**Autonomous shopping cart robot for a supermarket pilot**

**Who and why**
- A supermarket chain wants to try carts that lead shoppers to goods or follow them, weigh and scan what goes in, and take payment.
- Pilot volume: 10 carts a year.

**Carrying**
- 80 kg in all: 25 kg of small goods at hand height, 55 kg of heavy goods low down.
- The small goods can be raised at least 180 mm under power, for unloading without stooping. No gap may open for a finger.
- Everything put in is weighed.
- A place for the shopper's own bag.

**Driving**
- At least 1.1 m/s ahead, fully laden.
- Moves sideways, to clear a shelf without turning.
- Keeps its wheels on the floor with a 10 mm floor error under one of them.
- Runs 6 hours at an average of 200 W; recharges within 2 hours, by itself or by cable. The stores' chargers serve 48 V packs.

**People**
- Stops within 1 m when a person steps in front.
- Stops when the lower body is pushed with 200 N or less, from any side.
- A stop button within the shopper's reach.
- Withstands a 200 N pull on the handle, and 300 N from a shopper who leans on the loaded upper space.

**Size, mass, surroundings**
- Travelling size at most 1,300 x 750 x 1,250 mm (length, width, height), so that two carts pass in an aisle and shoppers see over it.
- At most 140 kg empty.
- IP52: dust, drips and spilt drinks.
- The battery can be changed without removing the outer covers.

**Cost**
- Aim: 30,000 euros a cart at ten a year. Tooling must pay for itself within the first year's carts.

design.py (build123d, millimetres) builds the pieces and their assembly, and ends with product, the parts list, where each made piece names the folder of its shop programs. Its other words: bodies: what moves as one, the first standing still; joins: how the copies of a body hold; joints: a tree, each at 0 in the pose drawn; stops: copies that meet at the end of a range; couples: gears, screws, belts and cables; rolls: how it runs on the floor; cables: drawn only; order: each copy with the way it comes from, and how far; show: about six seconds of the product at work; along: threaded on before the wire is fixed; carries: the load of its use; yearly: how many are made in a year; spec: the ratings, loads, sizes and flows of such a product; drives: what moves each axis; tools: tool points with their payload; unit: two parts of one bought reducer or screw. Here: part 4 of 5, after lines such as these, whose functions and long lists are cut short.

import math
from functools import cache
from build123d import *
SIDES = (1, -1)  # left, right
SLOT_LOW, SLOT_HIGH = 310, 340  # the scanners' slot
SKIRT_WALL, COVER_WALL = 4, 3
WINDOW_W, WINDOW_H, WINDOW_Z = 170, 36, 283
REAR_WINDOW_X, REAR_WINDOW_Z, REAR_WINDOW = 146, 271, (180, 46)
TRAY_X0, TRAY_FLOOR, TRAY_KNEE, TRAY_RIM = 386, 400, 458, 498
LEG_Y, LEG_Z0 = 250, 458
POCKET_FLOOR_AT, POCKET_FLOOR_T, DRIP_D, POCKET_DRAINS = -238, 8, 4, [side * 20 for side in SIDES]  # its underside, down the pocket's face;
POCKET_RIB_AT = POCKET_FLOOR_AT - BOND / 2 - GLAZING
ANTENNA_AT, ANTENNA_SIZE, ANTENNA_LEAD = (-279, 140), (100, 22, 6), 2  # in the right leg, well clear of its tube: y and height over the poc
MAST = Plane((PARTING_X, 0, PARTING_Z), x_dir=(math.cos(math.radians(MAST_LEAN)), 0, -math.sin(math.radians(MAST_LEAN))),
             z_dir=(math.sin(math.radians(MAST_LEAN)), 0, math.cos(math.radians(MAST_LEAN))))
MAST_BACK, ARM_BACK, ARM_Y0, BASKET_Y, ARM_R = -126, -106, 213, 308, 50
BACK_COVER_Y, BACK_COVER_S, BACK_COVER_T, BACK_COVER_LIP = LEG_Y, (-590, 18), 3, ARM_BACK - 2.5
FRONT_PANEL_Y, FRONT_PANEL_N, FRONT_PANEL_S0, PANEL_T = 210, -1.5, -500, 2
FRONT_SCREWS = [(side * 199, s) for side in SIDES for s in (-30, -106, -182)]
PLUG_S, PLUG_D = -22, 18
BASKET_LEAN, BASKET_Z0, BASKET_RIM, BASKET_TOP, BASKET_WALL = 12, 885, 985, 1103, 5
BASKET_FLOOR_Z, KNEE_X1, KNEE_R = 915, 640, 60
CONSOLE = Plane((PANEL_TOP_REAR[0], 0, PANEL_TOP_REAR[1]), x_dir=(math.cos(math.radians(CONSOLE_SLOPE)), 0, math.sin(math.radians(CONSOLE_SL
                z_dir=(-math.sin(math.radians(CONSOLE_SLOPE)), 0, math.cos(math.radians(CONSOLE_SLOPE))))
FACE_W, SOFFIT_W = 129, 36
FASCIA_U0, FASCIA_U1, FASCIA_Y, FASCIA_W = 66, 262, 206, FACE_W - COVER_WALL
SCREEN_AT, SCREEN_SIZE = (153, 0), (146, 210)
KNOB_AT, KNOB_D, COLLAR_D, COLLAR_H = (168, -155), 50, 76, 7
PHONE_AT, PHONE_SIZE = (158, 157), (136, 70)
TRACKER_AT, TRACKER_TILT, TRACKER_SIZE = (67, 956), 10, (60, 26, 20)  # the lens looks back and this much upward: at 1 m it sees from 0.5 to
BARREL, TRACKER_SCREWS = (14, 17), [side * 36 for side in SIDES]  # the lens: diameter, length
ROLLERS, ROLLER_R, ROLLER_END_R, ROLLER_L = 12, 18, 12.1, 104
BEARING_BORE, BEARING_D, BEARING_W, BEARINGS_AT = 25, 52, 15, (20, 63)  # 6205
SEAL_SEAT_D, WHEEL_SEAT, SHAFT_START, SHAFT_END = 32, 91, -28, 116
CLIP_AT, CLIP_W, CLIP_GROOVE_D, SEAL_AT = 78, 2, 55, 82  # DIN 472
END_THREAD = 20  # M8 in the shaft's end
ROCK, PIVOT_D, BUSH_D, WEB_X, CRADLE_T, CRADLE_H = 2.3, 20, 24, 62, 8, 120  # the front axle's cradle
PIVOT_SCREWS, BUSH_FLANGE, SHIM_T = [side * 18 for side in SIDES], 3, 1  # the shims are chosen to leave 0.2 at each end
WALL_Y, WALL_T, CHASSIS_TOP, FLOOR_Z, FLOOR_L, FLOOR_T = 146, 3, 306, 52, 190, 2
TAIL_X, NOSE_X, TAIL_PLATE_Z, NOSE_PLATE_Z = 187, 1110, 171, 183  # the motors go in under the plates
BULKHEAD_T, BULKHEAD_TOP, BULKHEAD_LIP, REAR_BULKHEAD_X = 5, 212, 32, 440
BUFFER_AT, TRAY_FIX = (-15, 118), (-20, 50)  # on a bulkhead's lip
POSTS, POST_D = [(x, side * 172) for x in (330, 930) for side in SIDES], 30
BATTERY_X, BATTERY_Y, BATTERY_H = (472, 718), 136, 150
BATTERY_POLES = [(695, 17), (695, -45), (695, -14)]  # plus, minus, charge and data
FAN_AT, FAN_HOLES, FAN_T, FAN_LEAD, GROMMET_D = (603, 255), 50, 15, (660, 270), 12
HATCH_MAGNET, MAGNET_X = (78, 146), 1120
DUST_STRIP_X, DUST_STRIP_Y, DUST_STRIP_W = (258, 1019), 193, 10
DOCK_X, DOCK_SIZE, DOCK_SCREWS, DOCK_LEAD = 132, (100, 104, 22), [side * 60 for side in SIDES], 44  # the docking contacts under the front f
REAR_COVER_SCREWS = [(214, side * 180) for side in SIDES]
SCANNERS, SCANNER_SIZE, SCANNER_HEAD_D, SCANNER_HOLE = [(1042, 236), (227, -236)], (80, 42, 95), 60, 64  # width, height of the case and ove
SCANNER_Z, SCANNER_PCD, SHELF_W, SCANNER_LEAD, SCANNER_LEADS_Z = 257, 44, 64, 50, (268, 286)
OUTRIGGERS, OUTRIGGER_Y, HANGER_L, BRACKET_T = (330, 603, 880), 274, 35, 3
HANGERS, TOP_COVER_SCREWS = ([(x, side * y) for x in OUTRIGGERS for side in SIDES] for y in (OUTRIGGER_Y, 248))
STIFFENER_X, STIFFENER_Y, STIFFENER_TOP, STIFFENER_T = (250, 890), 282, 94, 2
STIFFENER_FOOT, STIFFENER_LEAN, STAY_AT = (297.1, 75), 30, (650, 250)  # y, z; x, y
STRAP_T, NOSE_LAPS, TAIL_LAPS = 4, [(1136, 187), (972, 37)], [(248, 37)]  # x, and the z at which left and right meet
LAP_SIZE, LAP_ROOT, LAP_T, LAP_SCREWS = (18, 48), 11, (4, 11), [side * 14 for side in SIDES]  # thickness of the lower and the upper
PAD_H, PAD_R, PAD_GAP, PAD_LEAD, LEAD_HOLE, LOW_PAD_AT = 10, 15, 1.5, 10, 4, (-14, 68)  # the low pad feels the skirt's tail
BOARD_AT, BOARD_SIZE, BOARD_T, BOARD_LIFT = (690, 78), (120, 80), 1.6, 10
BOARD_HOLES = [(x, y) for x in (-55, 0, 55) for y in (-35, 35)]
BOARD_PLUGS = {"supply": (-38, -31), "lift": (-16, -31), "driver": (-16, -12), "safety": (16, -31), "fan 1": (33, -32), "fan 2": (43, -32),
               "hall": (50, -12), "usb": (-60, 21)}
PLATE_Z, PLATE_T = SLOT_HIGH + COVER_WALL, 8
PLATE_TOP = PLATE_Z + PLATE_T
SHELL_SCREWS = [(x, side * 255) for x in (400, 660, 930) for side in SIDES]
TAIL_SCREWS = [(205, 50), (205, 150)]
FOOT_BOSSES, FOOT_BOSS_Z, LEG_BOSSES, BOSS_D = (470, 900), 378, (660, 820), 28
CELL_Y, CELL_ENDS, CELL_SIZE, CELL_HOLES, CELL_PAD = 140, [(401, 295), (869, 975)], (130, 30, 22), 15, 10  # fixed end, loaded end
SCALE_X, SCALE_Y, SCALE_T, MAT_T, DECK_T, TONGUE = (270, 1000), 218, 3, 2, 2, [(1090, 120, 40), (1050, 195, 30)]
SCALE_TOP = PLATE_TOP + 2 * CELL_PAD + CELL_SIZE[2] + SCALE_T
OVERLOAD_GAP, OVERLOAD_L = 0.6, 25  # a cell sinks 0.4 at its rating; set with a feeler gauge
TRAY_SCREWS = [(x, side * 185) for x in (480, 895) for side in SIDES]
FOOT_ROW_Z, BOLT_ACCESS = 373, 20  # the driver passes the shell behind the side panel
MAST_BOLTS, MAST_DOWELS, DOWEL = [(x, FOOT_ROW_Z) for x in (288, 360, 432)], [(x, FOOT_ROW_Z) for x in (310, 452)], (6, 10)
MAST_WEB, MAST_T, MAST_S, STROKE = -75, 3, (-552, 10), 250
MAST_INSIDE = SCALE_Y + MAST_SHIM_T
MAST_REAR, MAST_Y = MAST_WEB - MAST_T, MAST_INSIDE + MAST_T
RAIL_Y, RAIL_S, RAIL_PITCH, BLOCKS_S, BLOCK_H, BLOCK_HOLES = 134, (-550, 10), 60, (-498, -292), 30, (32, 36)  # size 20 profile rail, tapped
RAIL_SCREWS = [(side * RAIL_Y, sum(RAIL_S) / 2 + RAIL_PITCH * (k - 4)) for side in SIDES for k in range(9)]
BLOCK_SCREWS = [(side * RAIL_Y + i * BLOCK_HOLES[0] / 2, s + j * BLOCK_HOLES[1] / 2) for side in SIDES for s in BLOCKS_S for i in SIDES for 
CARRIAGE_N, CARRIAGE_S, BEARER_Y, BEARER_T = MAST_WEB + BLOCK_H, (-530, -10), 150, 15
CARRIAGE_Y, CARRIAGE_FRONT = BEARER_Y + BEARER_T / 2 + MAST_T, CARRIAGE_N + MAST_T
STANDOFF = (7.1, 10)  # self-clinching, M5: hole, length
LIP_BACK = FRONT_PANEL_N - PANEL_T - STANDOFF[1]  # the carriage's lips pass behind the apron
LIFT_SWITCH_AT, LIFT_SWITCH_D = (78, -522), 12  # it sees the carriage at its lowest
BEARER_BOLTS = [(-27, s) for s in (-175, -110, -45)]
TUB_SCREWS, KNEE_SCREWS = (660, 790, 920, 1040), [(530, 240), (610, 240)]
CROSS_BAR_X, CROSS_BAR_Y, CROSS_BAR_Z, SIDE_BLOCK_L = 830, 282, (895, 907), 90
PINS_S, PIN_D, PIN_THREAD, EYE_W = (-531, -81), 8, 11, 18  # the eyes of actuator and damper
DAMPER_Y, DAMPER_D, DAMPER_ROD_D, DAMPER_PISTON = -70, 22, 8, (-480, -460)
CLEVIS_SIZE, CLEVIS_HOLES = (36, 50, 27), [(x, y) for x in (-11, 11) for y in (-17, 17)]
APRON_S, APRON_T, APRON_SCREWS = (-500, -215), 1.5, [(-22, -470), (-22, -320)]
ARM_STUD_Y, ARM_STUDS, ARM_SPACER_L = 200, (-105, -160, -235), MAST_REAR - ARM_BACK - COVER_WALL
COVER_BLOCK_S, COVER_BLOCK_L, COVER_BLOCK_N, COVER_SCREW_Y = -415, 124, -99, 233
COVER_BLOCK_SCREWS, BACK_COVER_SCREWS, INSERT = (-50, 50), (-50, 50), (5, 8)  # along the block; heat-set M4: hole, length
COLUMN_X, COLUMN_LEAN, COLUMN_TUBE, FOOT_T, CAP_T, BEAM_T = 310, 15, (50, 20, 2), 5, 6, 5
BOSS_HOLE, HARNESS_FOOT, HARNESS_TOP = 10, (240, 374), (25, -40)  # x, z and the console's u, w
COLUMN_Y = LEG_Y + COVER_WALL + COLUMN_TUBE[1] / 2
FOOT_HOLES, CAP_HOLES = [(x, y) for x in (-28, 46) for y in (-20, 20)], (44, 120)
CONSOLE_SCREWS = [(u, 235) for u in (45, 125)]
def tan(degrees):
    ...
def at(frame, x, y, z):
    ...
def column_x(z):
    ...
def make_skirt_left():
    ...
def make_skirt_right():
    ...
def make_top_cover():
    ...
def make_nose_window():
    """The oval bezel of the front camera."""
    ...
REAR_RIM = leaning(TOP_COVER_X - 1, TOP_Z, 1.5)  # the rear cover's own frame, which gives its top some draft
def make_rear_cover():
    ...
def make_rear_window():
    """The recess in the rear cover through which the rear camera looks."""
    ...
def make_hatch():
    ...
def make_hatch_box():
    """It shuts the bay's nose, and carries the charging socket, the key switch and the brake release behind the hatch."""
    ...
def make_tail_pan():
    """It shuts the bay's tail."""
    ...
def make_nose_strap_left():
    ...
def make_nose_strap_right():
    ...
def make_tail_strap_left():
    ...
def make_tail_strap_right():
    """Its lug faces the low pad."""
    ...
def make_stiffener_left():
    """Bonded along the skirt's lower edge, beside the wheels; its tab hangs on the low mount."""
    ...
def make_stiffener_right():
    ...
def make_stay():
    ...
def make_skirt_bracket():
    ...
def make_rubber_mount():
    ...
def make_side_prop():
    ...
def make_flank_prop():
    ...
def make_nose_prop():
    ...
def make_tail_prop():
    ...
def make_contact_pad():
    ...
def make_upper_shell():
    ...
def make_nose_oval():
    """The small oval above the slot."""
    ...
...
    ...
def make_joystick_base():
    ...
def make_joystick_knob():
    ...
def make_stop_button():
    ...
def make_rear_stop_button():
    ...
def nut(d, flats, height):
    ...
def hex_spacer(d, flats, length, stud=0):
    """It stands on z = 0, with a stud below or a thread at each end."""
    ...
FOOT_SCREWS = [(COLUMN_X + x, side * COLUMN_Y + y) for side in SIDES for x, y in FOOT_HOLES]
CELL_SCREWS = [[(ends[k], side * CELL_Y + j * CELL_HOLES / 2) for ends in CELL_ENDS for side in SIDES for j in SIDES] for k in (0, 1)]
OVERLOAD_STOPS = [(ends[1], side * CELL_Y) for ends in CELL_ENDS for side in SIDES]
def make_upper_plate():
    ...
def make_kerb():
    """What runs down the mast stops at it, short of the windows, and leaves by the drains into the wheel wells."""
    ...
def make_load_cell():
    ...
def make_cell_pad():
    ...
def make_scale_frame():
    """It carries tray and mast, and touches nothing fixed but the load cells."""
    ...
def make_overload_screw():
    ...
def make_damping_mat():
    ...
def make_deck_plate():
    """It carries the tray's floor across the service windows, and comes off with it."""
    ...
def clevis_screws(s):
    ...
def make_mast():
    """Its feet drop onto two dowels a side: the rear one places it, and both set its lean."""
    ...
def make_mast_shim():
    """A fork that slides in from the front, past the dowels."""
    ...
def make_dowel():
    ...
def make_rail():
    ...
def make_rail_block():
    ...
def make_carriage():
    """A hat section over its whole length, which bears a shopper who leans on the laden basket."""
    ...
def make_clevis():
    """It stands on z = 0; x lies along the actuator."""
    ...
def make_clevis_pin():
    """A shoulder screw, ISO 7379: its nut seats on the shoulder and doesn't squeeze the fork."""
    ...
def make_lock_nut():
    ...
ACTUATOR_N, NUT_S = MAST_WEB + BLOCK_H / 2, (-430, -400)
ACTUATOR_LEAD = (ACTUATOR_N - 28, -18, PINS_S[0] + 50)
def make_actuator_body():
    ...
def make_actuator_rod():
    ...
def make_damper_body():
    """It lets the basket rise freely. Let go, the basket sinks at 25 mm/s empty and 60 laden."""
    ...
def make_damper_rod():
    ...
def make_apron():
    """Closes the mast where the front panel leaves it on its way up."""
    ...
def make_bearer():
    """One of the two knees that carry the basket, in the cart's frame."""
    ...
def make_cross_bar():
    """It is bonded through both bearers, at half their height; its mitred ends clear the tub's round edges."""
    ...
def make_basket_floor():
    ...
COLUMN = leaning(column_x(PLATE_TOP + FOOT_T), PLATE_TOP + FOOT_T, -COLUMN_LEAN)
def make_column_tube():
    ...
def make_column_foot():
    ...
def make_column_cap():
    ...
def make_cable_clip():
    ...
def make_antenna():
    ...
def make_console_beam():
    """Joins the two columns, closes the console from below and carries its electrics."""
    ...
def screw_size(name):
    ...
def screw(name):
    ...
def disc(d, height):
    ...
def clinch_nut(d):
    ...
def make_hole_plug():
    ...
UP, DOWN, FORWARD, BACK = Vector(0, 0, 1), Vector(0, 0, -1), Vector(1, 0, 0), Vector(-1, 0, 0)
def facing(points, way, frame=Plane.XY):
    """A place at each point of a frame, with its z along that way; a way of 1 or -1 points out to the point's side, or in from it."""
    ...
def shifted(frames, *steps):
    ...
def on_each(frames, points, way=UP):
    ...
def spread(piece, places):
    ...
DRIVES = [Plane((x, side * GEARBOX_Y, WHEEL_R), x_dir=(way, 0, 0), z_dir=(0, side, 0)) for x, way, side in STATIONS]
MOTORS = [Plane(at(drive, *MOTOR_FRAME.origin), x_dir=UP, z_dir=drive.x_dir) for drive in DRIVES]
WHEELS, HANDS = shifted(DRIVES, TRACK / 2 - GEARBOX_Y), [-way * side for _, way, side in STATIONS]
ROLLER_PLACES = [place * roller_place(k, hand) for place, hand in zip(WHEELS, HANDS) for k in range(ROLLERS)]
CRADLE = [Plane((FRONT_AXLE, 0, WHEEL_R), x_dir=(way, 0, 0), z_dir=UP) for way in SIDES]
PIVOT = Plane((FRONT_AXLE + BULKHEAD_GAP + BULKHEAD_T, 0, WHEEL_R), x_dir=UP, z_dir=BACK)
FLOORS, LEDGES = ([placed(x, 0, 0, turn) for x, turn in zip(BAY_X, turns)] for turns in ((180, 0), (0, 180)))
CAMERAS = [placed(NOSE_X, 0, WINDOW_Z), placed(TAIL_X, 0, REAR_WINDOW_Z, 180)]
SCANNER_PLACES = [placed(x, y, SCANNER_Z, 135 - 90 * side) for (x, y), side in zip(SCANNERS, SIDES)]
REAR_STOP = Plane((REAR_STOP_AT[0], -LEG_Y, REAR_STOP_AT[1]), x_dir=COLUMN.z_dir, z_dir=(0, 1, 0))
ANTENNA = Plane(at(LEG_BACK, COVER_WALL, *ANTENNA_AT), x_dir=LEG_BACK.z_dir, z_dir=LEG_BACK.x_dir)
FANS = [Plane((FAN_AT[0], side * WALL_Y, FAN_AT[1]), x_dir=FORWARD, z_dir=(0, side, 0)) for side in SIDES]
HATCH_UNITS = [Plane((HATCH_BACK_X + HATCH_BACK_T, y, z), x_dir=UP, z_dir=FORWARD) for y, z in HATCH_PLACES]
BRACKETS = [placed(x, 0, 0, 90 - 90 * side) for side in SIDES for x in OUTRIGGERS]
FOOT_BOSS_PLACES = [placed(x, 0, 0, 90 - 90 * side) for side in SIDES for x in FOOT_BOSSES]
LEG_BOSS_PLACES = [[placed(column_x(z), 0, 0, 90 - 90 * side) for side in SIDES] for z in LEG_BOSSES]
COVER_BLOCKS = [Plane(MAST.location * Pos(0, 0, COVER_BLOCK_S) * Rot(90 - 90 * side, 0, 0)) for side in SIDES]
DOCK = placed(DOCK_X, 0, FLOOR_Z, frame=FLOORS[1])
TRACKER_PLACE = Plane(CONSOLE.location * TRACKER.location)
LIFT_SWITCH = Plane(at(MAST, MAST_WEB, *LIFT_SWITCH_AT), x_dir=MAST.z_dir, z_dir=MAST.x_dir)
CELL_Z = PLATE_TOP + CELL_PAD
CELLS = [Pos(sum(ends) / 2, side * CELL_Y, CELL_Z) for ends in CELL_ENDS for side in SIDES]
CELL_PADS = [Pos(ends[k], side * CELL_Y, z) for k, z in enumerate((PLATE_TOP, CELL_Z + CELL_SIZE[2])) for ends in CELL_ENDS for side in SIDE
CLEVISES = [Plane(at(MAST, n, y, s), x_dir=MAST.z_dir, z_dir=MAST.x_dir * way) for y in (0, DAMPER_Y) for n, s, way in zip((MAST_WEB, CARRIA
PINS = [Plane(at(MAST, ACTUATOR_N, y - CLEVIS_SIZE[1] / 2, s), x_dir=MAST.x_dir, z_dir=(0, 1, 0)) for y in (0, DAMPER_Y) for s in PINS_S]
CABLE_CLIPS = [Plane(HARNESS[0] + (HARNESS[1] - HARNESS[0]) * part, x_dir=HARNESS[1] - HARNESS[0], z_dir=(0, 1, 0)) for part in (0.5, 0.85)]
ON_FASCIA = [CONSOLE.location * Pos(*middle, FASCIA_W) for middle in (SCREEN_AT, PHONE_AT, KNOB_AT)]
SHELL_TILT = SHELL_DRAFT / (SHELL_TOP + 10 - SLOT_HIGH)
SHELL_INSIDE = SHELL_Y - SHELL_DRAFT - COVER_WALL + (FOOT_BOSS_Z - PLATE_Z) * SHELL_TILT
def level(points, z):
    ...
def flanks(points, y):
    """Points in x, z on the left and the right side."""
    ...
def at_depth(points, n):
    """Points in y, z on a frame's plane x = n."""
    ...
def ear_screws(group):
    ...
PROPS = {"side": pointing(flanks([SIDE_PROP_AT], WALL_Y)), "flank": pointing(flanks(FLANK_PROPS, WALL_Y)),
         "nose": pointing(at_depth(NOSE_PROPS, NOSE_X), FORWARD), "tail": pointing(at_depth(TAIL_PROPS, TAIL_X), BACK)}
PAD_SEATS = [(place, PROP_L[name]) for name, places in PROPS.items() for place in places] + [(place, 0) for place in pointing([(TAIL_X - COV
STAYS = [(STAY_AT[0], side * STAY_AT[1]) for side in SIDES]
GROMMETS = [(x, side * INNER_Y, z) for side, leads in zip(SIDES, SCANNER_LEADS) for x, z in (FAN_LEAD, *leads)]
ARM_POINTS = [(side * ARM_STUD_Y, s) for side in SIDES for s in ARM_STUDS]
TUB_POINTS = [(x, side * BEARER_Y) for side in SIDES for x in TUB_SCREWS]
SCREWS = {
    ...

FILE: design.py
    "Seam screw": ("TAPPING 4.2x13", facing([(x, y, z - LAP_T[0]) for x, z in NOSE_LAPS + TAIL_LAPS for y in LAP_SCREWS], DOWN)),
    "Shell screw": ("ISO7380 M4x10", facing(level(SHELL_SCREWS + [(x, side * y) for side in SIDES for x, y in TAIL_SCREWS], SLOT_HIGH), DOWN)),
    "Foot boss screw": ("TAPPING 4.8x19", [p for side in SIDES for p in facing([(x, side * SHELL_INSIDE, FOOT_BOSS_Z) for x in FOOT_BOSSES], (0, -side, SHELL_TILT))]),
    "Scanner screw": ("ISO4762 M5x10", on_each(SCANNER_PLACES, level(SCANNER_FEET, -WALL_T), DOWN)),
    "Weighing unit screw": ("ISO4762 M3x10", ear_screws(ON_PLATE)),
    "Lower cell screw": ("ISO4762 M6x30", facing(level(CELL_SCREWS[0], PLATE_Z), DOWN)),
    "Upper cell screw": ("ISO7380 M6x25", facing(level(CELL_SCREWS[1], SCALE_TOP), UP)),
    "Mast bolt": ("ISO4762 M8x16", facing(flanks(MAST_BOLTS, MAST_Y), 1)),
    "Rail screw": ("ISO4762 M6x12", facing(at_depth(RAIL_SCREWS, MAST_REAR), BACK, MAST)),
    "Lower clevis screw": ("ISO4762 M5x12", facing(at_depth(clevis_screws(PINS_S[0]), MAST_REAR), BACK, MAST)),
    "Upper clevis screw": ("ISO4762 M5x12", facing(at_depth(clevis_screws(PINS_S[1]), CARRIAGE_FRONT), FORWARD, MAST)),
    "Block screw": ("ISO4762 M5x8", facing(at_depth(BLOCK_SCREWS, CARRIAGE_FRONT), FORWARD, MAST)),
    "Bearer screw": ("ISO4762 M6x16", facing(flanks(BEARER_BOLTS, CARRIAGE_Y), 1, MAST)),
    "Apron screw": ("ISO4762 M4x8", facing(flanks(APRON_SCREWS, MAST_Y), 1, MAST)),
    "Front panel screw": ("ISO7380 M5x10", facing(at_depth(FRONT_SCREWS, FRONT_PANEL_N), FORWARD, MAST)),
    "Tray screw": ("ISO7380 M5x12", facing(level(TRAY_SCREWS, TRAY_FLOOR + COVER_WALL), UP)),
    "Tub screw": ("ISO7380 M4x12", facing(level(TUB_POINTS, BASKET_Z0), DOWN)),
    "Basket floor screw": ("ISO7380 M4x12", facing(level(TUB_POINTS, BASKET_FLOOR_Z + PANEL_T), UP)),
    "Knee screw": ("TAPPING 3.5x13", facing([(x, side * y, BASKET_FLOOR_Z + PANEL_T) for side in SIDES for x, y in KNEE_SCREWS], UP)),
    "Column screw": ("ISO4762 M6x12", facing(level(FOOT_SCREWS, PLATE_TOP + FOOT_T), UP)),
    "Leg screw": ("TAPPING 4.8x25", facing(flanks([(column_x(z), z) for z in LEG_BOSSES], LEG_Y), -1)),
    "Arm cover screw": ("ISO7380 M4x10", facing(at_depth(ARM_POINTS, ARM_BACK), BACK, MAST)),
    "Cover block screw": ("TAPPING 4.2x16", on_each(COVER_BLOCKS, [(COVER_BLOCK_N, LEG_Y + COVER_WALL, s) for s in COVER_BLOCK_SCREWS], Vector(0, 1, 0))),
    "Back cover screw": ("ISO7380 M4x10", facing(at_depth(BACK_COVER_POINTS, MAST_BACK), BACK, MAST)),
    "Pocket screw": ("TAPPING 3.5x13", [seat.location for side in SIDES for seat in pocket_seats(side)]),
    "Beam screw": ("ISO4762 M6x12", facing([(u, side * COLUMN_Y, BEAM_TOP) for side in SIDES for u in CAP_HOLES], UP, CONSOLE)),
    "Console unit screw": ("ISO4762 M3x8", ear_screws(ON_BEAM)),
    "Tracker screw": ("TAPPING 2.9x9.5", on_each([TRACKER_PLACE], [(x, 0, -BARREL[1] - 3) for x in TRACKER_SCREWS], DOWN)),
    "Console screw": ("TAPPING 4.2x16", facing([(u, side * y, SOFFIT_W) for side in SIDES for u, y in CONSOLE_SCREWS], DOWN, CONSOLE))}
CLINCH_NUTS = {  # thread, places, and the sheets that they are pressed into
    "Fan nut": (4, facing(flanks(FAN_SCREWS, INNER_Y), -1), ("Chassis side left-1", "Chassis side right-1")),
    "Rear cover nut": (4, facing(level(REAR_COVER_SCREWS, CHASSIS_TOP - WALL_T), DOWN), ("Chassis side left-1", "Chassis side right-1")),
    "Top cover nut": (4, facing(level(sorted(TOP_COVER_SCREWS, key=lambda p: -p[1]), CHASSIS_TOP - WALL_T), DOWN), ("Chassis side left-1", "Chassis side right-1")),
    "Tray nut": (5, facing(level(TRAY_SCREWS, SCALE_TOP - SCALE_T), DOWN), ("Scale frame-1",)),
    "Arm nut": (4, facing(at_depth(ARM_POINTS, MAST_WEB), FORWARD, MAST), ("Mast-1",)),
    "Dock nut": (5, on_each([DOCK], [(0, y, FLOOR_T) for y in DOCK_SCREWS]), ("Chassis floor-2",)),
    "Apron nut": (4, facing(flanks(APRON_SCREWS, MAST_INSIDE - APRON_T), -1, MAST), ("Apron-1",))}


def nuts(name):
    return spread(clinch_nut(CLINCH_NUTS[name][0]), CLINCH_NUTS[name][1])


def screws(name):
    return spread(screw(SCREWS[name][0]), SCREWS[name][1])


if __name__ == "__main__":
    here, mast, console = Location(), MAST.location, CONSOLE.location
    assembly = Compound(children=[
        *spread(make_chassis_floor(), FLOORS),  # Chassis floor
        here * make_chassis_side_left(),  # Chassis side left-1
        here * make_chassis_side_right(),  # Chassis side right-1
        *spread(make_bulkhead(), BULKHEADS),  # Bulkhead
        placed(NOSE_X, 0, 0).location * make_nose_plate(),  # Nose plate-1
        placed(TAIL_X, 0, 0, 180).location * make_tail_plate(),  # Tail plate-1
        *spread(make_scanner_shelf(), [placed(x, 0, 0, 90 - 90 * side) for (x, _), side in zip(SCANNERS, SIDES)]),  # Scanner shelf
        *spread(make_stay(), [placed(STAY_AT[0], 0, STAY_Z, 90 - 90 * side) for side in SIDES]),  # Stay
        *spread(make_ledge(), LEDGES),  # Ledge
        here * make_belly_plate(),  # Belly plate-1
        *spread(make_side_prop(), PROPS["side"]),  # Side prop
        *spread(make_flank_prop(), PROPS["flank"]),  # Flank prop
        *spread(make_nose_prop(), PROPS["nose"]),  # Nose prop
        *spread(make_tail_prop(), PROPS["tail"]),  # Tail prop
        *spread(make_contact_pad(), [place.offset(length) for place, length in PAD_SEATS]),  # Contact pad
        *spread(make_buffer(), on_each(BULKHEADS[1:], [(BUFFER_AT[0], side * BUFFER_AT[1], BULKHEAD_TOP - BULKHEAD_T) for side in SIDES])),  # Buffer
        *spread(make_cradle_web(), [frame.location * Pos(WEB_X, 0, 0) for frame in CRADLE]),  # Cradle web
        *spread(make_cradle_cheek(), DRIVES[2:]),  # Cradle cheek
        *spread(make_axle_flap(), shifted(DRIVES[2:], CRADLE_T)),  # Axle flap
        *spread(make_bush(), on_each(CRADLE, [(WEB_X + CRADLE_T, 0, 0)], FORWARD)),  # Bush
        *spread(make_shim(), on_each(CRADLE, [(WEB_X + CRADLE_T + BUSH_FLANGE, 0, 0)], FORWARD)),  # Shim
        PIVOT.location * make_pivot_pin(),  # Pivot pin-1
        *spread(make_hub_housing(), DRIVES),  # Hub housing
        *spread(make_hub_shaft(), DRIVES),  # Hub shaft
        *spread(make_inner_ring(), shifted(DRIVES, *BEARINGS_AT)),  # Inner ring
        *spread(make_outer_ring(), shifted(DRIVES, *BEARINGS_AT)),  # Outer ring
        *spread(make_inner_spacer(), shifted(DRIVES, BEARINGS_AT[0] + BEARING_W)),  # Inner spacer
        *spread(make_outer_spacer(), shifted(DRIVES, BEARINGS_AT[0] + BEARING_W)),  # Outer spacer
        *spread(make_locknut(), shifted(DRIVES, BEARINGS_AT[0])),  # Locknut
        *spread(make_circlip(), shifted(DRIVES, CLIP_AT)),  # Circlip
        *spread(make_shaft_seal(), shifted(DRIVES, SEAL_AT)),  # Shaft seal
        *spread(make_drive_key(), DRIVES),  # Drive key
        *spread(make_wheel_key(), DRIVES),  # Wheel key
        *spread(make_gearbox_case(), DRIVES),  # Gearbox case
        *spread(make_gearbox_output(), DRIVES),  # Gearbox output
        *spread(make_gearbox_input(), MOTORS),  # Gearbox input
        *spread(make_motor_stator(), MOTORS),  # Motor stator
        *spread(make_motor_rotor(), MOTORS),  # Motor rotor
        *spread(make_motor_brake(), MOTORS),  # Motor brake
        *spread(make_motor_encoder(), MOTORS),  # Motor encoder
        *spread(make_wheel_left_hand(), [place for place, hand in zip(WHEELS, HANDS) if hand < 0]),  # Wheel left hand
        *spread(make_wheel_right_hand(), [place for place, hand in zip(WHEELS, HANDS) if hand > 0]),  # Wheel right hand
        *spread(make_roller(), [place for k, place in enumerate(ROLLER_PLACES) if HANDS[k // ROLLERS] < 0]),  # Roller left hand
        *spread(make_roller(), [place for k, place in enumerate(ROLLER_PLACES) if HANDS[k // ROLLERS] > 0]),  # Roller right hand
        *spread(make_end_washer(), shifted(DRIVES, SHAFT_END + 1)),  # End washer
        here * make_battery(),  # Battery-1
        here * make_electronics_tray(),  # Electronics tray-1
        *spread(unit("servo drive", fins=9), ON_RACK["servo drive"]),  # Servo drive
        *spread(unit("computer", fins=9), ON_RACK["computer"]),  # Computer
        *spread(unit("router"), ON_RACK["router"]),  # Router
        *spread(unit("converter 24", fins=7), ON_RACK["converter 24"]),  # Converter 24 V
        *spread(unit("converter 12", fins=7), ON_RACK["converter 12"]),  # Converter 12 V
        *spread(unit("safety relay"), ON_RACK["safety relay"]),  # Safety relay
        *spread(unit("bus block"), ON_RACK["bus block"]),  # Bus block
        *spread(unit("contactor"), ON_RACK["contactor"]),  # Contactor
        *spread(unit("fuse holder"), ON_RACK["fuse holder"]),  # Fuse holder
        *spread(unit("key fuse"), ON_RACK["key fuse"]),  # Key fuse
        *spread(unit("precharge unit"), ON_RACK["precharge unit"]),  # Precharge unit
        *spread(unit("charge relay"), ON_RACK["charge relay"]),  # Charge relay
        *spread(unit("charge fuse"), ON_RACK["charge fuse"]),  # Charge fuse
        *spread(unit("release unit"), ON_RACK["release unit"]),  # Release unit
        *spread(unit("lift driver", fins=5), ON_RACK["lift driver"]),  # Lift driver
        *spread(unit("pad block"), ON_RACK["pad block"]),  # Pad block
        DOCK.location * make_docking_contacts(),  # Docking contacts-1
        *spread(unit("inertial unit"), ON_RACK["inertial unit"]),  # Inertial unit
        *spread(hex_spacer(3, 5.5, BOARD_LIFT, stud=5), on_each([BOARD], level(BOARD_HOLES, -BOARD_LIFT))),  # Board spacer
        BOARD.location * make_io_board(),  # IO board-1
        *spread(make_fan(), FANS),  # Fan
        *spread(make_grommet(), facing(GROMMETS, 1)),  # Grommet
        *spread(make_depth_camera(), CAMERAS),  # Depth camera
        here * make_hatch_box(),  # Hatch box-1
        here * make_tail_pan(),  # Tail pan-1
        HATCH_UNITS[0].location * make_charging_socket(),  # Charging socket-1
        HATCH_UNITS[1].location * make_key_switch(),  # Key switch-1
        HATCH_UNITS[2].location * make_release_switch(),  # Release switch-1
        *spread(disc(10, 3), facing([(MAGNET_X + x, side * HATCH_MAGNET[0], HATCH_MAGNET[1]) for x in (-3.1, 0.1) for side in SIDES], FORWARD)),  # Magnet
        *spread(make_post(), facing(level(POSTS, CHASSIS_TOP), UP)),  # Post
        *spread(nut(6, 10, HANGER_L), facing(level(HANGERS, HANGER_Z), UP)),  # Hanger
        *spread(make_rubber_mount(), facing(level(HANGERS, MOUNT_Z) + level(STAYS, STIFFENER_TOP), UP)),  # Rubber mount
        *spread(make_lock_nut(), facing(level(STAYS, STAY_Z + WALL_T), UP)),  # Stay nut
        *spread(make_dust_strip(), [Pos(0, side * DUST_STRIP_Y, 0) for side in SIDES]),  # Dust strip
        REAR_RIM.location * make_rear_cover(),  # Rear cover-1
        REAR_RIM.location * make_rear_window(),  # Rear window-1
        here * make_top_cover(),  # Top cover-1
        here * make_nose_window(),  # Nose window-1
        here * make_skirt_left(),  # Skirt left-1
        here * make_skirt_right(),  # Skirt right-1
        *spread(make_skirt_bracket(), BRACKETS),  # Skirt bracket
        here * make_stiffener_left(),  # Stiffener left-1
        here * make_stiffener_right(),  # Stiffener right-1
        here * make_nose_strap_left(),  # Nose strap left-1
        here * make_nose_strap_right(),  # Nose strap right-1
        here * make_tail_strap_left(),  # Tail strap left-1
        here * make_tail_strap_right(),  # Tail strap right-1
        here * make_hatch(),  # Hatch-1
        here * make_upper_plate(),  # Upper plate-1
        here * make_kerb(),  # Kerb-1
        here * make_upper_shell(),  # Upper shell-1
        here * make_nose_oval(),  # Nose oval-1
        here * make_tail_cap_left(),  # Tail cap left-1
        here * make_tail_cap_right(),  # Tail cap right-1
        *spread(make_foot_boss(), FOOT_BOSS_PLACES),  # Foot boss
        *spread(make_scanner(), SCANNER_PLACES),  # Laser scanner
        *spread(unit("weighing unit"), ON_PLATE["weighing unit"]),  # Weighing unit
        *spread(make_load_cell(), CELLS),  # Load cell
        *spread(make_cell_pad(), CELL_PADS),  # Cell pad
        *spread(make_overload_screw(), facing(level(OVERLOAD_STOPS, CELL_Z - OVERLOAD_GAP - OVERLOAD_L), DOWN)),  # Overload screw
        *spread(nut(6, 10, 5.2), facing(level(OVERLOAD_STOPS, PLATE_Z), DOWN)),  # Overload nut
        here * make_scale_frame(),  # Scale frame-1
        here * make_damping_mat(),  # Damping mat-1
        here * make_deck_plate(),  # Deck plate-1
        here * make_cargo_tray(),  # Cargo tray-1
        here * make_deck_guard(),  # Deck guard-1
        mast * make_mast(),  # Mast-1
        *spread(nut(8, 14, 6.5), facing(flanks(MAST_BOLTS, SCALE_Y - SCALE_T), -1)),  # Weld nut
        *spread(make_dowel(), facing(flanks(MAST_DOWELS, MAST_Y + 1), -1)),  # Mast dowel
        *spread(make_mast_shim(), [Plane((0, side * SCALE_Y, FOOT_ROW_Z), x_dir=FORWARD, z_dir=(0, side, 0)) for side in SIDES]),  # Mast shim
        LIFT_SWITCH.location * make_lift_switch(),  # Lift switch-1
        LIFT_SWITCH.location * Pos(0, 0, -MAST_T - 4) * nut(LIFT_SWITCH_D, 17, 4),  # Lift switch nut-1
        *spread(make_rail(), [mast * Pos(MAST_WEB, side * RAIL_Y, 0) for side in SIDES]),  # Rail
        *spread(make_rail_block(), [mast * Pos(MAST_WEB, side * RAIL_Y, s) for side in SIDES for s in BLOCKS_S]),  # Rail block
        *spread(make_clevis(), CLEVISES),  # Clevis
        *spread(make_clevis_pin(), PINS),  # Clevis pin
        *spread(make_lock_nut(), shifted(PINS, CLEVIS_SIZE[1])),  # Pin nut
        mast * Pos(ACTUATOR_N, 0, 0) * make_actuator_body(),  # Actuator body-1
        mast * Pos(ACTUATOR_N, 0, 0) * make_actuator_rod(),  # Actuator rod-1
        mast * Pos(ACTUATOR_N, DAMPER_Y, 0) * make_damper_body(),  # Damper body-1
        mast * Pos(ACTUATOR_N, DAMPER_Y, 0) * make_damper_rod(),  # Damper rod-1
        mast * make_carriage(),  # Carriage-1
        *spread(tube(5, STANDOFF[0], 0, STANDOFF[1]), facing(at_depth(FRONT_SCREWS, LIP_BACK), FORWARD, MAST)),  # Standoff
        *spread(make_bearer(), [Pos(0, side * BEARER_Y, 0) for side in SIDES]),  # Bearer
        Pos(CROSS_BAR_X, 0, 0) * make_cross_bar(),  # Cross bar-1
        mast * make_apron(),  # Apron-1
        mast * make_front_panel(),  # Front panel-1
        *spread(make_hole_plug(), facing([(FRONT_PANEL_N, 0, PLUG_S)], FORWARD, MAST)),  # Hole plug
        here * make_basket_tub(),  # Basket tub-1
        here * make_rim_block_left(),  # Rim block left-1
        here * make_rim_block_right(),  # Rim block right-1
        *spread(make_side_block(), [placed(CROSS_BAR_X, 0, 0, 90 - 90 * side) for side in SIDES]),  # Side block
        here * make_basket_floor(),  # Basket floor-1
        here * make_knee_left(),  # Knee left-1
        here * make_knee_right(),  # Knee right-1
        mast * make_sleeve_left(),  # Sleeve left-1
        mast * make_sleeve_right(),  # Sleeve right-1
        mast * make_shield(),  # Shield-1
        here * make_basket_wall(),  # Basket wall-1
        *spread(hex_spacer(4, 7, ARM_SPACER_L, stud=6), facing(at_depth(ARM_POINTS, MAST_REAR), BACK, MAST)),  # Arm spacer
        mast * make_arm_cover_left(),  # Arm cover left-1
        mast * make_arm_cover_right(),  # Arm cover right-1
        mast * make_back_cover(),  # Back cover-1
        mast * make_cover_lip(),  # Cover lip-1
        *spread(make_cover_block(), COVER_BLOCKS),  # Cover block
        *spread(tube(4, INSERT[0], -INSERT[1], 0), facing(at_depth(BACK_COVER_POINTS, MAST_BACK + BACK_COVER_T), BACK, MAST)),  # Cover insert
        *spread(make_column_foot(), [Pos(COLUMN_X, side * COLUMN_Y, PLATE_TOP) for side in SIDES]),  # Column foot
        *spread(make_column_tube(), [COLUMN.location * Pos(0, side * COLUMN_Y, 0) for side in SIDES]),  # Column tube

        *spread(make_column_cap(), [console * Pos(0, side * COLUMN_Y, SOFFIT_W) for side in SIDES]),  # Column cap
        here * make_leg_left(),  # Leg left-1
        here * make_leg_right(),  # Leg right-1
        *spread(make_cable_clip(), CABLE_CLIPS),  # Cable clip
        ANTENNA.location * make_antenna(),  # Antenna-1
        *spread(make_lower_boss(), LEG_BOSS_PLACES[0]),  # Lower boss
        *spread(make_upper_boss(), LEG_BOSS_PLACES[1]),  # Upper boss
        here * make_side_panel_left(),  # Side panel left-1
        here * make_side_panel_right(),  # Side panel right-1
        here * make_pocket(),  # Pocket-1
        POCKET.location * Pos(0, 0, POCKET_FLOOR_AT) * make_pocket_floor(),  # Pocket floor-1
        POCKET.location * Pos(0, 0, POCKET_RIB_AT) * make_pocket_rib(),  # Pocket rib-1
        console * make_console_beam(),  # Console beam-1
        TRACKER_PLACE.location * make_tracking_camera(),  # Tracking camera-1
        *spread(unit("barcode reader", lens=16), ON_BEAM["barcode reader"]),  # Barcode reader
        *spread(unit("card reader"), ON_BEAM["card reader"]),  # Card reader
        *spread(unit("console hub"), ON_BEAM["console hub"]),  # Console hub
        *spread(unit("speaker"), ON_BEAM["speaker"]),  # Speaker
        *spread(unit("microphone"), ON_BEAM["microphone"]),  # Microphone
        console * make_console_left(),  # Console left-1
        console * make_console_right(),  # Console right-1
        console * make_fascia(),  # Fascia-1
        ON_FASCIA[0] * make_touchscreen(),  # Touchscreen-1
        ON_FASCIA[1] * make_phone_charger(),  # Phone charger-1
        ON_FASCIA[2] * make_joystick_base(),  # Joystick base-1
        ON_FASCIA[2] * make_joystick_knob(),  # Joystick knob-1
        ON_FASCIA[2] * Pos(0, 0, COVER_WALL) * make_knob_collar(),  # Knob collar-1
        console * STOP_FRAME.location * make_stop_button(),  # Stop button-1
        REAR_STOP.location * make_rear_stop_button(),  # Rear stop button-1
        *spread(nut(22, 27, 5), [console * STOP_FRAME.location * Pos(0, 0, -9), REAR_STOP.offset(-COVER_WALL - 5)]),  # Stop button nut
        *nuts("Fan nut"),  # Fan nut
        *nuts("Rear cover nut"),  # Rear cover nut
        *nuts("Top cover nut"),  # Top cover nut
        *nuts("Tray nut"),  # Tray nut
        *nuts("Arm nut"),  # Arm nut
        *nuts("Dock nut"),  # Dock nut
        *nuts("Apron nut"),  # Apron nut
        *screws("Rear housing screw"),  # Rear housing screw
        *screws("Front housing screw"),  # Front housing screw
        *screws("Gearbox screw"),  # Gearbox screw
        *screws("Motor screw"),  # Motor screw
        *screws("Wheel screw"),  # Wheel screw
        *screws("Pivot screw"),  # Pivot screw
        *screws("Battery screw"),  # Battery screw
        *screws("Belly screw"),  # Belly screw
        *screws("Dock screw"),  # Dock screw
        *screws("Prop screw"),  # Prop screw
        *screws("Rack screw"),  # Rack screw
        *screws("Unit screw"),  # Unit screw
        *screws("Board screw"),  # Board screw
        *screws("Fan screw"),  # Fan screw
        *screws("Camera screw"),  # Camera screw
        *screws("Hatch box screw"),  # Hatch box screw
        *screws("Tail pan screw"),  # Tail pan screw
        *screws("Socket screw"),  # Socket screw
        *screws("Lower post screw"),  # Lower post screw
        *screws("Upper post screw"),  # Upper post screw
        *screws("Top cover screw"),  # Top cover screw
        *screws("Hanger screw"),  # Hanger screw
        *screws("Rear cover screw"),  # Rear cover screw
        *screws("Skirt screw"),  # Skirt screw
        *screws("Seam screw"),  # Seam screw
        *screws("Shell screw"),  # Shell screw
        *screws("Foot boss screw"),  # Foot boss screw
        *screws("Scanner screw"),  # Scanner screw
        *screws("Weighing unit screw"),  # Weighing unit screw
        *screws("Lower cell screw"),  # Lower cell screw
        *screws("Upper cell screw"),  # Upper cell screw
        *screws("Mast bolt"),  # Mast bolt
        *screws("Rail screw"),  # Rail screw
        *screws("Lower clevis screw"),  # Lower clevis screw
        *screws("Upper clevis screw"),  # Upper clevis screw
        *screws("Block screw"),  # Block screw
        *screws("Bearer screw"),  # Bearer screw
        *screws("Apron screw"),  # Apron screw
        *screws("Front panel screw"),  # Front panel screw
        *screws("Tray screw"),  # Tray screw
        *screws("Tub screw"),  # Tub screw
        *screws("Basket floor screw"),  # Basket floor screw
        *screws("Knee screw"),  # Knee screw
        *screws("Column screw"),  # Column screw
        *screws("Leg screw"),  # Leg screw
        *screws("Arm cover screw"),  # Arm cover screw
        *screws("Cover block screw"),  # Cover block screw
        *screws("Back cover screw"),  # Back cover screw
        *screws("Pocket screw"),  # Pocket screw
        *screws("Beam screw"),  # Beam screw
        *screws("Console unit screw"),  # Console unit screw
        *screws("Tracker screw"),  # Tracker screw
        *screws("Console screw"),  # Console screw
    ])


# ---------------------------------------------------------------- harness

def xyz(v):
    return [round(c, 5) + 0.0 for c in Vector(v)]


def cable(d, colour, *corners, end="frame"):
    """Straight runs between the corners, with bends of 3.3 diameters. The last point belongs to the body that it ends on."""
    points = [Vector(p) for p in corners]
    ways = [(b - a).normalized() for a, b in zip(points, points[1:])]
    marks = [(points[0], ways[0])]
    for p, a, b in zip(points[1:], ways, ways[1:]):
        reach = 3.3 * d * tan(a.get_angle(b) / 2)
        marks += [(p - a * reach, a), (p + b * reach, b)]
    marks.append((points[-1], ways[-1]))
    return {"d": d, "finish": f"{colour} rubber", "through": [[end if k == len(marks) - 1 else "frame", xyz(p), xyz(way)] for k, (p, way) in enumerate(marks)]}


def rise(point, z):
    """From a socket straight up, or down, to the level of its run."""
    return [tuple(point), (point[0], point[1], z)]


def drop(point, z):
    return rise(point, z)[::-1]


def link(d, colour, a, b, z, *via, **more):
    return cable(d, colour, *rise(a, z), *level(via, z), *drop(b, z), **more)


def beside(point, dy):
    """For the second lead of a plug."""
    return (point[0], point[1] + dy, point[2])


def in_console(d, colour, *corners):
    return cable(d, colour, *[at(CONSOLE, *p) for p in corners])


def on_beam(name, k=0):
    return tuple(CONSOLE.to_local_coords(Vector(socket(name, k))))


def up_the_column(y, z, back):
    """Through the upper plate, behind the mast's foot, up inside the left leg and past the beam's corner."""
    (x, foot), (u, w) = HARNESS_FOOT, HARNESS_TOP
    return [(WAY_X, y - 170, z), (WAY_X, y - 170, foot), (SCALE_X[0], y - 170, foot), (x - back, y, foot), at(CONSOLE, u, y, w), at(CONSOLE, u, y, 50), at(CONSOLE, 36, y - 4, 94)]


def from_antenna(offset, y, over, n):
    """Down the right leg, behind the stop button and past the pocket's hook, into the bay over the button's lead, and to the router."""
    end, middle, run = -ANTENNA_SIZE[0] / 2, ANTENNA_SIZE[2] / 2, 305
    way_down = [(p[0], -p[1], p[2] + over) for p in up_the_column(y, run, 9)[3::-1]]
    return [at(ANTENNA, end, offset, middle), at(ANTENNA, end - 45, offset, middle), *way_down, *drop(socket("router", n), run + over)]


def to_actuator(y, ds, z):
    n, side, s = ACTUATOR_LEAD
    return [(WAY_X, y, z), (WAY_X, y, 368), at(MAST, n - 26, y, -595), at(MAST, n, y, s + ds), at(MAST, n, side, s + ds)]


def from_scanner(k, z, run):
    """From a scanner's back through its grommet, and up to the level of its run."""
    (x, y), side = SCANNERS[k], SIDES[k]
    wall = x - side * SCANNER_LEAD
    return [at(SCANNER_PLACES[k], -SCANNER_SIZE[0] / 2, 0, z - SCANNER_Z), (wall, y - side * SCANNER_LEAD, z), (wall, side * 116, z), (wall - side * 40, side * 90, run)]


def from_pad(place, length):
    """Along its prop and through the wall; beside the battery it climbs outside, to the fan's grommet."""
    start, (x, z) = at(place, PAD_LEAD, 0, length), FAN_LEAD
    if place in PROPS["side"]:
        side = place.z_dir.Y
        return [start, at(place, PAD_LEAD, 0, 24), at(place, 50, 0, 24), (x, side * 170, 200), (x, side * 170, z - 2), (x, side * 122, z - 2), (x + 30, side * 110, PAD_RUN_Z)]
    return [start, *rise(at(place, PAD_LEAD, 0, -15), PAD_RUN_Z)]


def service_loop(start, side, name):
    """A lead from the console's shell to the hub, with slack enough to hold the shell 200 above the beam while it is plugged."""
    u, y, _ = hub = on_beam("console hub", HUB_SOCKETS[name])
    far = start[-1][1] + side * 70
    return in_console(3, "black", *start, *level([(LOOP_U, start[-1][1]), (LOOP_U, far), (u, far)], LOOP_W), *drop(hub, LOOP_W))


def board_plug(name):
    return at(BOARD, *BOARD_PLUGS[name], BOARD_T)


def drive_socket(k, n):
    return socket("servo drive", n, k)


PLUS, MINUS, SERVICE = [(x, y, BELLY_TOP + BATTERY_H + 14) for x, y in BATTERY_POLES]
SOCKET_BACK, KEY_BACK, RELEASE_BACK = [at(frame, 0, 0, -38) for frame in HATCH_UNITS]
SOCKET_BEND, KEY_BEND, RELEASE_BEND = [at(frame, 0, 0, -depth) for frame, depth in zip(HATCH_UNITS, (69, 55, 56))]
DRIVE_CHAIN = [(0, 1), (1, 3), (3, 2)]
WAY_X = 346  # where cables pass the upper plate at the rear, inside the kerb
LOOP_U, LOOP_W = 230, 86
DOCK_BACK = at(DOCK, DOCK_LEAD, 0, 10)
PAD_RUN_Z = 288
HUB_SOCKETS = {"joystick": 0, "screen": 1, "charger": 3, "speaker": 4, "12 V": 6, "microphone": 7, "barcode reader": 8, "camera": 9, "data": 10, "card reader": 11}

# Supply rails
#   48 V, 60 A: battery > fuse > contactor > bus block with a 20 A fuse for each servo drive (10 A, 30 A peak to the motor); 16 mm2 to the block, 2.5 mm2 from it.
#     The precharge unit bridges the open contactor: 22 ohm fill the drives' capacitors at 2.5 A, and the contactor closes half a second later.
#   48 V, 8 A: fuse > 10 A key fuse > key switch > both converters, in 1.5 mm2; their return is the bus block.
#   58 V, 25 A: docking contacts and socket > a charge relay each > 30 A charge fuse > the battery's charging port, in 4 mm2. Only the pilot contact of its own inlet
#     closes a relay, so the strips stay dead while a cable charges; the relays' second contacts tell the safety relay, which keeps the drives' torque off meanwhile.
#   24 V, 10 A: converter > I/O board > 7.5 A fuse > safety relay > lift driver > actuator (4 A; the driver ramps for 0.5 s and limits at 5 A); > 3 A fuse > safety
#     relay > scanners, pads, contactor coil, the drives' brake supply and the release unit's charger (2.2 A); > 0.5 A fuse > fans (left in, right out);
#     > 0.5 A fuse > the board's own logic. That is 7.5 A at most.
#   12 V, 8 A: converter > computer, router and, up the column, console hub > touchscreen and phone charger. 5 V comes from the USB ports of computer and hub.
#   24 V, 1.2 A: the release unit's own cells > release switch > a diode to each brake. With that key turned the cart is pushed by hand, switched off, stopped or
#     flat; the switch's second contact keeps the drives' torque off meanwhile.
# Each servo drive has a power, a brake and an encoder cable to its motor, hangs on the computer's CAN bus, and repeats its encoder to the safety relay.
# The safety relay is a programmable one. It watches the wheels' speeds and switches the scanners' fields with speed and direction: 1.25 m/s ahead, and 0.3 m/s
#   sideways, astern, by joystick or while the lift switch doesn't see the basket down. The shopper behind the handle stands in no field of the run ahead.
#   A person in a field: the motors brake at 1.5 m/s2 into the battery and hold the cart, the contactor stays shut, and it goes on when the field is clear.
#   Below the scanners' slot the depth cameras watch the floor; for anything low within 1.5 m the computer's line asks the safety relay for 0.3 m/s, and then a halt.
#   A push of 40 to 150 N on the skirt, or on the rear cover's bulge, closes a contact pad. The pad block chains all eleven to one input, which acts like a stop button.
#   Either stop button or a fault: the same ramp, and after 1 s torque and the lift's supply go off, the brakes close at rest and the contactor drops.
#   Its mirror contact is read back, and a turn of the key switch resets it. The drives are limited to 1.5 m/s2; a rear wheel would lift at 1.9 sideways.
# The lift only pushes: it sinks by its weight, and if it is raised by hand its damper lets it down. Its load sensor and its driver's current, read by the
#   I/O board, stop it and back it off.
# The lift's Hall sensor and limit switches go to the I/O board, the load cells to the weighing unit, the cameras and the inertial unit to the computer.
# The bay is all metal, so the router's Wi-Fi and 4G each have a coaxial lead to the antenna behind the right leg's plastic.
CABLES = [
    link(8, "red", PLUS, socket("fuse holder", 0), 290),
    link(8, "red", beside(socket("fuse holder", 1), 2), socket("contactor", 0), 304),
    link(8, "red", socket("contactor", 1), socket("bus block", 7), 304),
    link(8, "black", MINUS, socket("bus block", 3), 290),
    *[link(7, "black", socket("bus block", n), drive_socket(k, 3), 302, *via) for k, (n, via) in enumerate(((4, ()), (0, ()), (6, [(680, 50)]), (2, [(660, -70)])))],
    link(3, "red", beside(socket("contactor", 0), 4), socket("precharge unit", 2), 334),
    link(3, "red", socket("precharge unit", 1), socket("bus block", 5), 282),
    link(3, "yellow", socket("safety relay", 6), socket("precharge unit", 0), 278),
    link(4, "red", beside(socket("fuse holder", 1), -4), socket("key fuse", 1), 278),
    cable(4, "red", *rise(socket("key fuse", 0), 294), (800, 26, 294), *drop(beside(KEY_BEND, -4), 294), beside(KEY_BACK, -4)),
    cable(4, "red", beside(KEY_BACK, 1), *rise(beside(KEY_BEND, 1), 326), *drop(beside(socket("converter 24", 1), 3), 326)),
    link(4, "black", socket("bus block", 1), beside(socket("converter 24", 1), -3), 278),
    *[link(4, colour, beside(socket("converter 24", 1), dy), beside(socket("converter 12", 1), dy), 274) for colour, dy in (("red", 3), ("black", -3))],
    cable(8, "orange", SOCKET_BACK, *rise(SOCKET_BEND, 318), *drop(socket("charge relay", 0, 1), 318)),
    cable(8, "orange", *rise(DOCK_BACK, 185), (996, -12, 185), (996, -12, 308), *drop(socket("charge relay", 0), 308)),
    *[link(8, "orange", socket("charge relay", 2, k), beside(socket("charge fuse", 1), 3 * side), 300 + 12 * k) for k, side in enumerate(SIDES)],
    link(8, "orange", socket("charge fuse", 0), beside(SERVICE, -3), 286),
    *[link(3, "yellow", socket("charge relay", 1, k), beside(socket("safety relay", 10), 3 * side), 280) for k, side in enumerate(SIDES)],
    cable(5, "yellow", RELEASE_BACK, *rise(RELEASE_BEND, 300), *drop(socket("release unit", 4), 300)),
    link(5, "yellow", socket("safety relay", 11), socket("release unit", 1), 326),
    *[link(3, "black", socket("release unit", n), beside(drive_socket(k, 1), 4), 336 - 4 * k) for k, n in enumerate((2, 0, 5, 3))],
    link(4, "grey", socket("safety relay", 7), socket("router", 1), 284),
    cable(4, "yellow", *rise(socket("safety relay", 8), 326), (WAY_X, LIFT_SWITCH_AT[0], 326), (WAY_X, LIFT_SWITCH_AT[0], 368), (240, LIFT_SWITCH_AT[0], 368),
          at(LIFT_SWITCH, -62, 0, -35), at(LIFT_SWITCH, 0, 0, -35), at(LIFT_SWITCH, 0, 0, -20)),
    link(4, "grey", beside(SERVICE, 5), socket("computer", 5), 296),
    link(5, "red", socket("converter 24", 0), board_plug("supply"), 312),
    link(4, "red", beside(socket("converter 12", 0), 3), socket("computer", 4), 330),
    link(3, "red", beside(socket("converter 12", 0), -3), beside(socket("router", 0), -3), 284, (600, -130)),
    link(4, "grey", beside(socket("router", 0), 3), socket("computer", 0), 292),
    *[cable(3, "black", *from_antenna(side * ANTENNA_LEAD, *way)) for side, way in zip(SIDES, ((272, 4, 3), (267, 8, 2)))],
    *[link(d, colour, drive_socket(k, n), at(MOTORS[k], PLUG_X, 0, MOTOR_PLUGS[n]), z, end="front axle" if k > 1 else "frame")
      for k in range(4) for n, (d, colour, z) in enumerate(((7, "orange", 284), (4, "black", 294), (5, "green", 276)))],
    link(4, "violet", socket("computer", 6), beside(drive_socket(0, 4), 3), 290),
    link(5, "yellow", socket("safety relay", 3), beside(drive_socket(0, 5), 3), 284),
    *[link(d, colour, beside(drive_socket(a, n), -3), beside(drive_socket(b, n), 3), z) for a, b in DRIVE_CHAIN for n, d, colour, z in ((4, 4, "violet", 312), (5, 5, "yellow", 320))],
    link(5, "yellow", board_plug("safety"), socket("safety relay", 5), 284),
    link(4, "yellow", socket("safety relay", 2), socket("contactor", 2), 312),
    cable(4, "grey", at(BOARD, *BOARD_PLUGS["usb"], 6), *rise(at(BOARD, BOARD_PLUGS["usb"][0] - 18, BOARD_PLUGS["usb"][1], 6), 290), *drop(socket("computer", 11), 290)),
    link(3, "grey", socket("inertial unit", 0), socket("computer", 1), 286),
    *[cable(3, "black", *level([(FAN_AT[0] + 30, side * (WALL_Y + 12.5)), (FAN_LEAD[0], side * (WALL_Y + 12.5)), (FAN_LEAD[0], side * 130)], FAN_LEAD[1] + 1.5),
            *drop(board_plug(f"fan {k + 1}"), FAN_LEAD[1] + 1.5)) for k, side in enumerate(SIDES)],
    cable(4, "grey", CAMERAS[0].origin, (1000, 0, WINDOW_Z), (940, 20, 328), *drop(socket("computer", 10), 328)),
    cable(4, "grey", CAMERAS[1].origin, (260, 0, REAR_WINDOW_Z), (320, 20, 328), *drop(socket("computer", 7), 328)),
    link(3, "yellow", beside(socket("computer", 6), -4), socket("safety relay", 13), 296),
    *[cable(d, colour, *from_scanner(k, z, run), *drop(socket(name, n), run)) for k, ports in enumerate(((4, 9), (0, 2)))
      for z, n, (d, colour, run, name) in zip(SCANNER_LEADS_Z, ports, ((5, "yellow", 322, "safety relay"), (4, "grey", 332, "computer")))],
    *[cable(2.5, "yellow", *from_pad(*seat), *drop(socket("pad block", k + 1), PAD_RUN_Z)) for k, seat in enumerate(PAD_SEATS)],
    link(4, "yellow", socket("pad block", 0), socket("safety relay", 9), 304),
    cable(4, "yellow", at(REAR_STOP, 0, 0, -34), at(REAR_STOP, 0, 0, -52), *[(x, -y, z) for x, y, z in up_the_column(262, 330, 0)[3::-1]], *drop(socket("safety relay", 12), 330)),
    *[cable(3, "black", (ends[0] + way * 12, side * CELL_Y, 372), (ends[0] + way * 40, side * CELL_Y, 372), (x, side * y, 386), *drop(socket("weighing unit", n), 386))
      for ends, way, (x, y), ports in zip(CELL_ENDS, SIDES, ((805, CELL_Y), (829, 95)), ((2, 0), (3, 1))) for side, n in zip(SIDES, ports)],
    link(3, "grey", socket("weighing unit", 4), socket("computer", 3), 386),
    link(5, "red", board_plug("lift"), socket("lift driver", 0), 298),
    link(3, "grey", board_plug("driver"), socket("lift driver", 1), 292),
    cable(6, "black", *rise(socket("lift driver", 2), 314), *to_actuator(-56, -8, 314)),
    cable(4, "grey", *rise(board_plug("hall"), 324), *to_actuator(-44, 8, 324)),
    cable(7, "grey", *rise(socket("computer", 8), 320), *up_the_column(268, 320, 0), *[at(CONSOLE, *p) for p in drop(on_beam("console hub", HUB_SOCKETS["data"]), 94)]),
    cable(4, "red", *rise(socket("converter 12", 0), 336), *up_the_column(262, 336, 1), *[at(CONSOLE, *p) for p in drop(on_beam("console hub", HUB_SOCKETS["12 V"]), 94)]),
    cable(4, "yellow", *rise(socket("safety relay", 1), 330), *up_the_column(257.5, 330, 2), *[at(CONSOLE, u, y, 94) for u, y in ((70, -110), (215, -110), (215, -50), (165, 0))],
          *[at(CONSOLE, *at(STOP_FRAME, 0, 0, z)) for z in (-60, -34)]),
    *[in_console(3, "black", *rise(on_beam(name), 98), *drop(on_beam("console hub", HUB_SOCKETS[name]), 98)) for name in ("barcode reader", "card reader", "speaker", "microphone")],
    *[service_loop(rise((*middle, FASCIA_W - depth), LOOP_W), side, name)
      for middle, depth, side, name in ((SCREEN_AT, 16, 1, "screen"), (PHONE_AT, 9, -1, "charger"), (KNOB_AT, 18, 1, "joystick"))],
    service_loop([at(TRACKER, -20, 0, -BARREL[1] - TRACKER_SIZE[2] - out) for out in (0, 13)] + [(74, -20, LOOP_W)], -1, "camera")]


# ---------------------------------------------------------------- the product

def one(*names):
    return [f"{name}-1" for name in names]


def every(name, count=0):
    return [f"{name}-{n + 1}" for n in range(count or len(SCREWS[name][1]))]


def share(name, k, each=1):
    """The copies that belong to drive or side k."""
    return [f"{name}-{k * each + n + 1}" for n in range(each)]


def way_of(place):
    return Plane(place).z_dir


def put(copies, way=None, travel=0):
    return {"put": [copies] if isinstance(copies, str) else copies, **({"from": xyz(way), "travel": travel} if way else {})}


def drive_in(name, first=0, count=None, via=()):
    """A step for each direction in which these screws go in; via are the moves that bring them over their holes."""
    size, places = SCREWS[name]
    ways = {}
    for copy, place in list(zip(every(name), places))[first:][:count]:
        ways.setdefault(tuple(xyz(way_of(place))), []).append(copy)
    travel = screw_size(size)[2] + 2
    return [{"put": copies, "path": [xyz(Vector(way) * travel), *map(xyz, via)]} if via else put(copies, way, travel) for way, copies in ways.items()]


def nut_copies(name):
    return every(name, len(CLINCH_NUTS[name][1]))


def press_in(name):
    """A step for each direction from which these nuts are pressed in."""
    ways = {}
    for copy, place in zip(nut_copies(name), CLINCH_NUTS[name][1]):
        ways.setdefault(tuple(xyz(way_of(place))), []).append(copy)
    return [put(copies, way, 10) for way, copies in ways.items()]


def from_sides(copies, travel, way=1):
    """The first half of the copies from the left, the others from the right."""
    half = len(copies) // 2
    return [put(copies[:half], (0, way, 0), travel), put(copies[half:], (0, -way, 0), travel)]


def group(name, *steps):
    return {"group": name, "steps": list(steps)}


def made(material, finish, *names, **more):
    return {name: {"folder": name.lower().replace(" ", "_"), "material": material, "finish": finish, **more} for name in names}


def bought(name, finish, material, grams, **more):
    return {"bought": name, "finish": finish, "material": material, "grams": grams, **more}


def tapped(d, starts, way, depth, male=False, pitch=None):
    pitch = pitch or {3: 0.5, 4: 0.7, 5: 0.8, 6: 1, 8: 1.25}[d]
    return [{"male": male, "d": d, "pitch": pitch, "from": xyz(p), "to": xyz(Vector(p) + Vector(way) * depth)} for p in starts]


def spacer_threads(d, length, stud=0):
    return tapped(d, [(0, 0, length)], DOWN, min(3 * d, length - 2)) + tapped(d, [(0, 0, 0)], DOWN if stud else UP, stud or 3 * d, male=bool(stud))


STEEL, SHEET_ALLOY, PLATE_ALLOY, BLACK, WHITE, SMOKED = "mild steel S235", "aluminium 5052-H32", "aluminium 6061-T6", "#161618 paint", "white paint", "#34302d clear"
GEARBOX, MOTOR = "right-angle planetary gearbox, 60 flange, 16:1, hollow output", "servo motor 48 V 400 W 3000 rpm with 24 V brake and encoder"
ACTUATOR = "linear actuator 24 V 96 W, 1200 N, 250 stroke, self-locking, push-only anti-trap nut, with load sensor, Hall sensor and limit switches that cut its motor"
DAMPER = "hydraulic damper 22 x 8, 270 stroke, 1800 N, 6 N s/mm going in and free coming out"
RAILS = "profile rail 20 x 560 with two blocks of clearance class and two end stops"
JOYSTICK = "self-centring joystick with rotary knob, USB 5 V"
MECANUM = {hand: f"mecanum wheel 254 x 100, {word} hand, 110 kg" for hand, word in ((-1, "left"), (1, "right"))}
PIECES = {
    **made(STEEL, "dark grey paint", "Chassis floor", "Chassis side left", "Chassis side right", "Bulkhead", "Nose plate", "Tail plate", "Ledge", "Scanner shelf", "Stay",
           "Cradle web", "Cradle cheek", "Column foot", "Column tube", "Column cap"),
    **made("structural steel S355", "dark grey paint", "Scale frame", "Mast", "Carriage"),
    **made("steel DC01", "zinc steel", "Mast shim"),
    **made("steel C45", "blackened steel", "Pivot pin"),
    **made("alloy steel 42CrMo4", "blackened steel", "Hub shaft", threads=tapped(BEARING_BORE, [(0, 0, THREAD_START)], UP, BEARINGS_AT[0] + 2 - THREAD_START, True, 1.5)
           + tapped(8, [(0, 0, SHAFT_END)], DOWN, END_THREAD)),
    **made("free-cutting steel 11SMnPb30", "steel", "Inner spacer", "Outer spacer"),
    **made(PLATE_ALLOY, "aluminium", "Hub housing", "Post", "Upper plate", "Electronics tray", "Belly plate", "Deck plate", "Cell pad", "Clevis", "Bearer", "Cross bar"),
    **made(PLATE_ALLOY, BLACK, "Console beam"),
    **made(SHEET_ALLOY, "aluminium", "Skirt bracket", "Stiffener left", "Stiffener right"),
    **made(SHEET_ALLOY, BLACK, "Apron", "Front panel", "Basket floor", "Back cover", "Shield"),
    **made("ABS", WHITE, "Skirt left", "Skirt right", "Side panel left", "Side panel right"),
    **made("ABS", BLACK, "Top cover", "Rear cover", "Upper shell", "Cargo tray", "Basket tub", "Leg left", "Leg right", "Arm cover left", "Arm cover right", "Fascia"),
    **made("PET", SMOKED, "Deck guard", "Basket wall", "Pocket", "Pocket rib"),
    **made("PA12", BLACK, "Console left", "Console right", "Tail cap left", "Tail cap right", "Knee left", "Knee right", "Nose window", "Nose oval",
           "Rear window", "Hatch box", "Foot boss", "Lower boss", "Upper boss", "Side prop", "Nose prop", "Tail prop", "Sleeve left", "Sleeve right",
           "Cover block", "Knob collar", "Flank prop", "Tail pan", "Nose strap left", "Nose strap right", "Tail strap left", "Tail strap right",
           "Rim block left", "Rim block right", "Side block"),
    **made("PA12", WHITE, "Hatch"),
    **made("rubber", "black rubber", "Damping mat", "Kerb", "Pocket floor", "Cover lip"),
    **made("foam", "black rubber", "Axle flap"),
    **made("FR4", "green plastic", "IO board"),
    **{name: {"bought": size} for name, (size, _) in SCREWS.items()},
    "Inner ring": {"bought": "BEARING 6205"}, "Outer ring": {"bought": "BEARING 6205"},
    **{name: {"bought": f"CLINCH M{d}"} for name, (d, *_) in CLINCH_NUTS.items()},
    "Standoff": {"bought": f"STANDOFF M5x{STANDOFF[1]}"}, "Cover insert": {"bought": f"INSERT M4x{INSERT[1]}"}, "Mast dowel": {"bought": "ISO2338 {}x{}".format(*DOWEL)},
    "Magnet": {"bought": "MAGNET 10x3"}, "Pin nut": {"bought": "ISO7040 M6"}, "Stay nut": {"bought": "ISO7040 M6"},
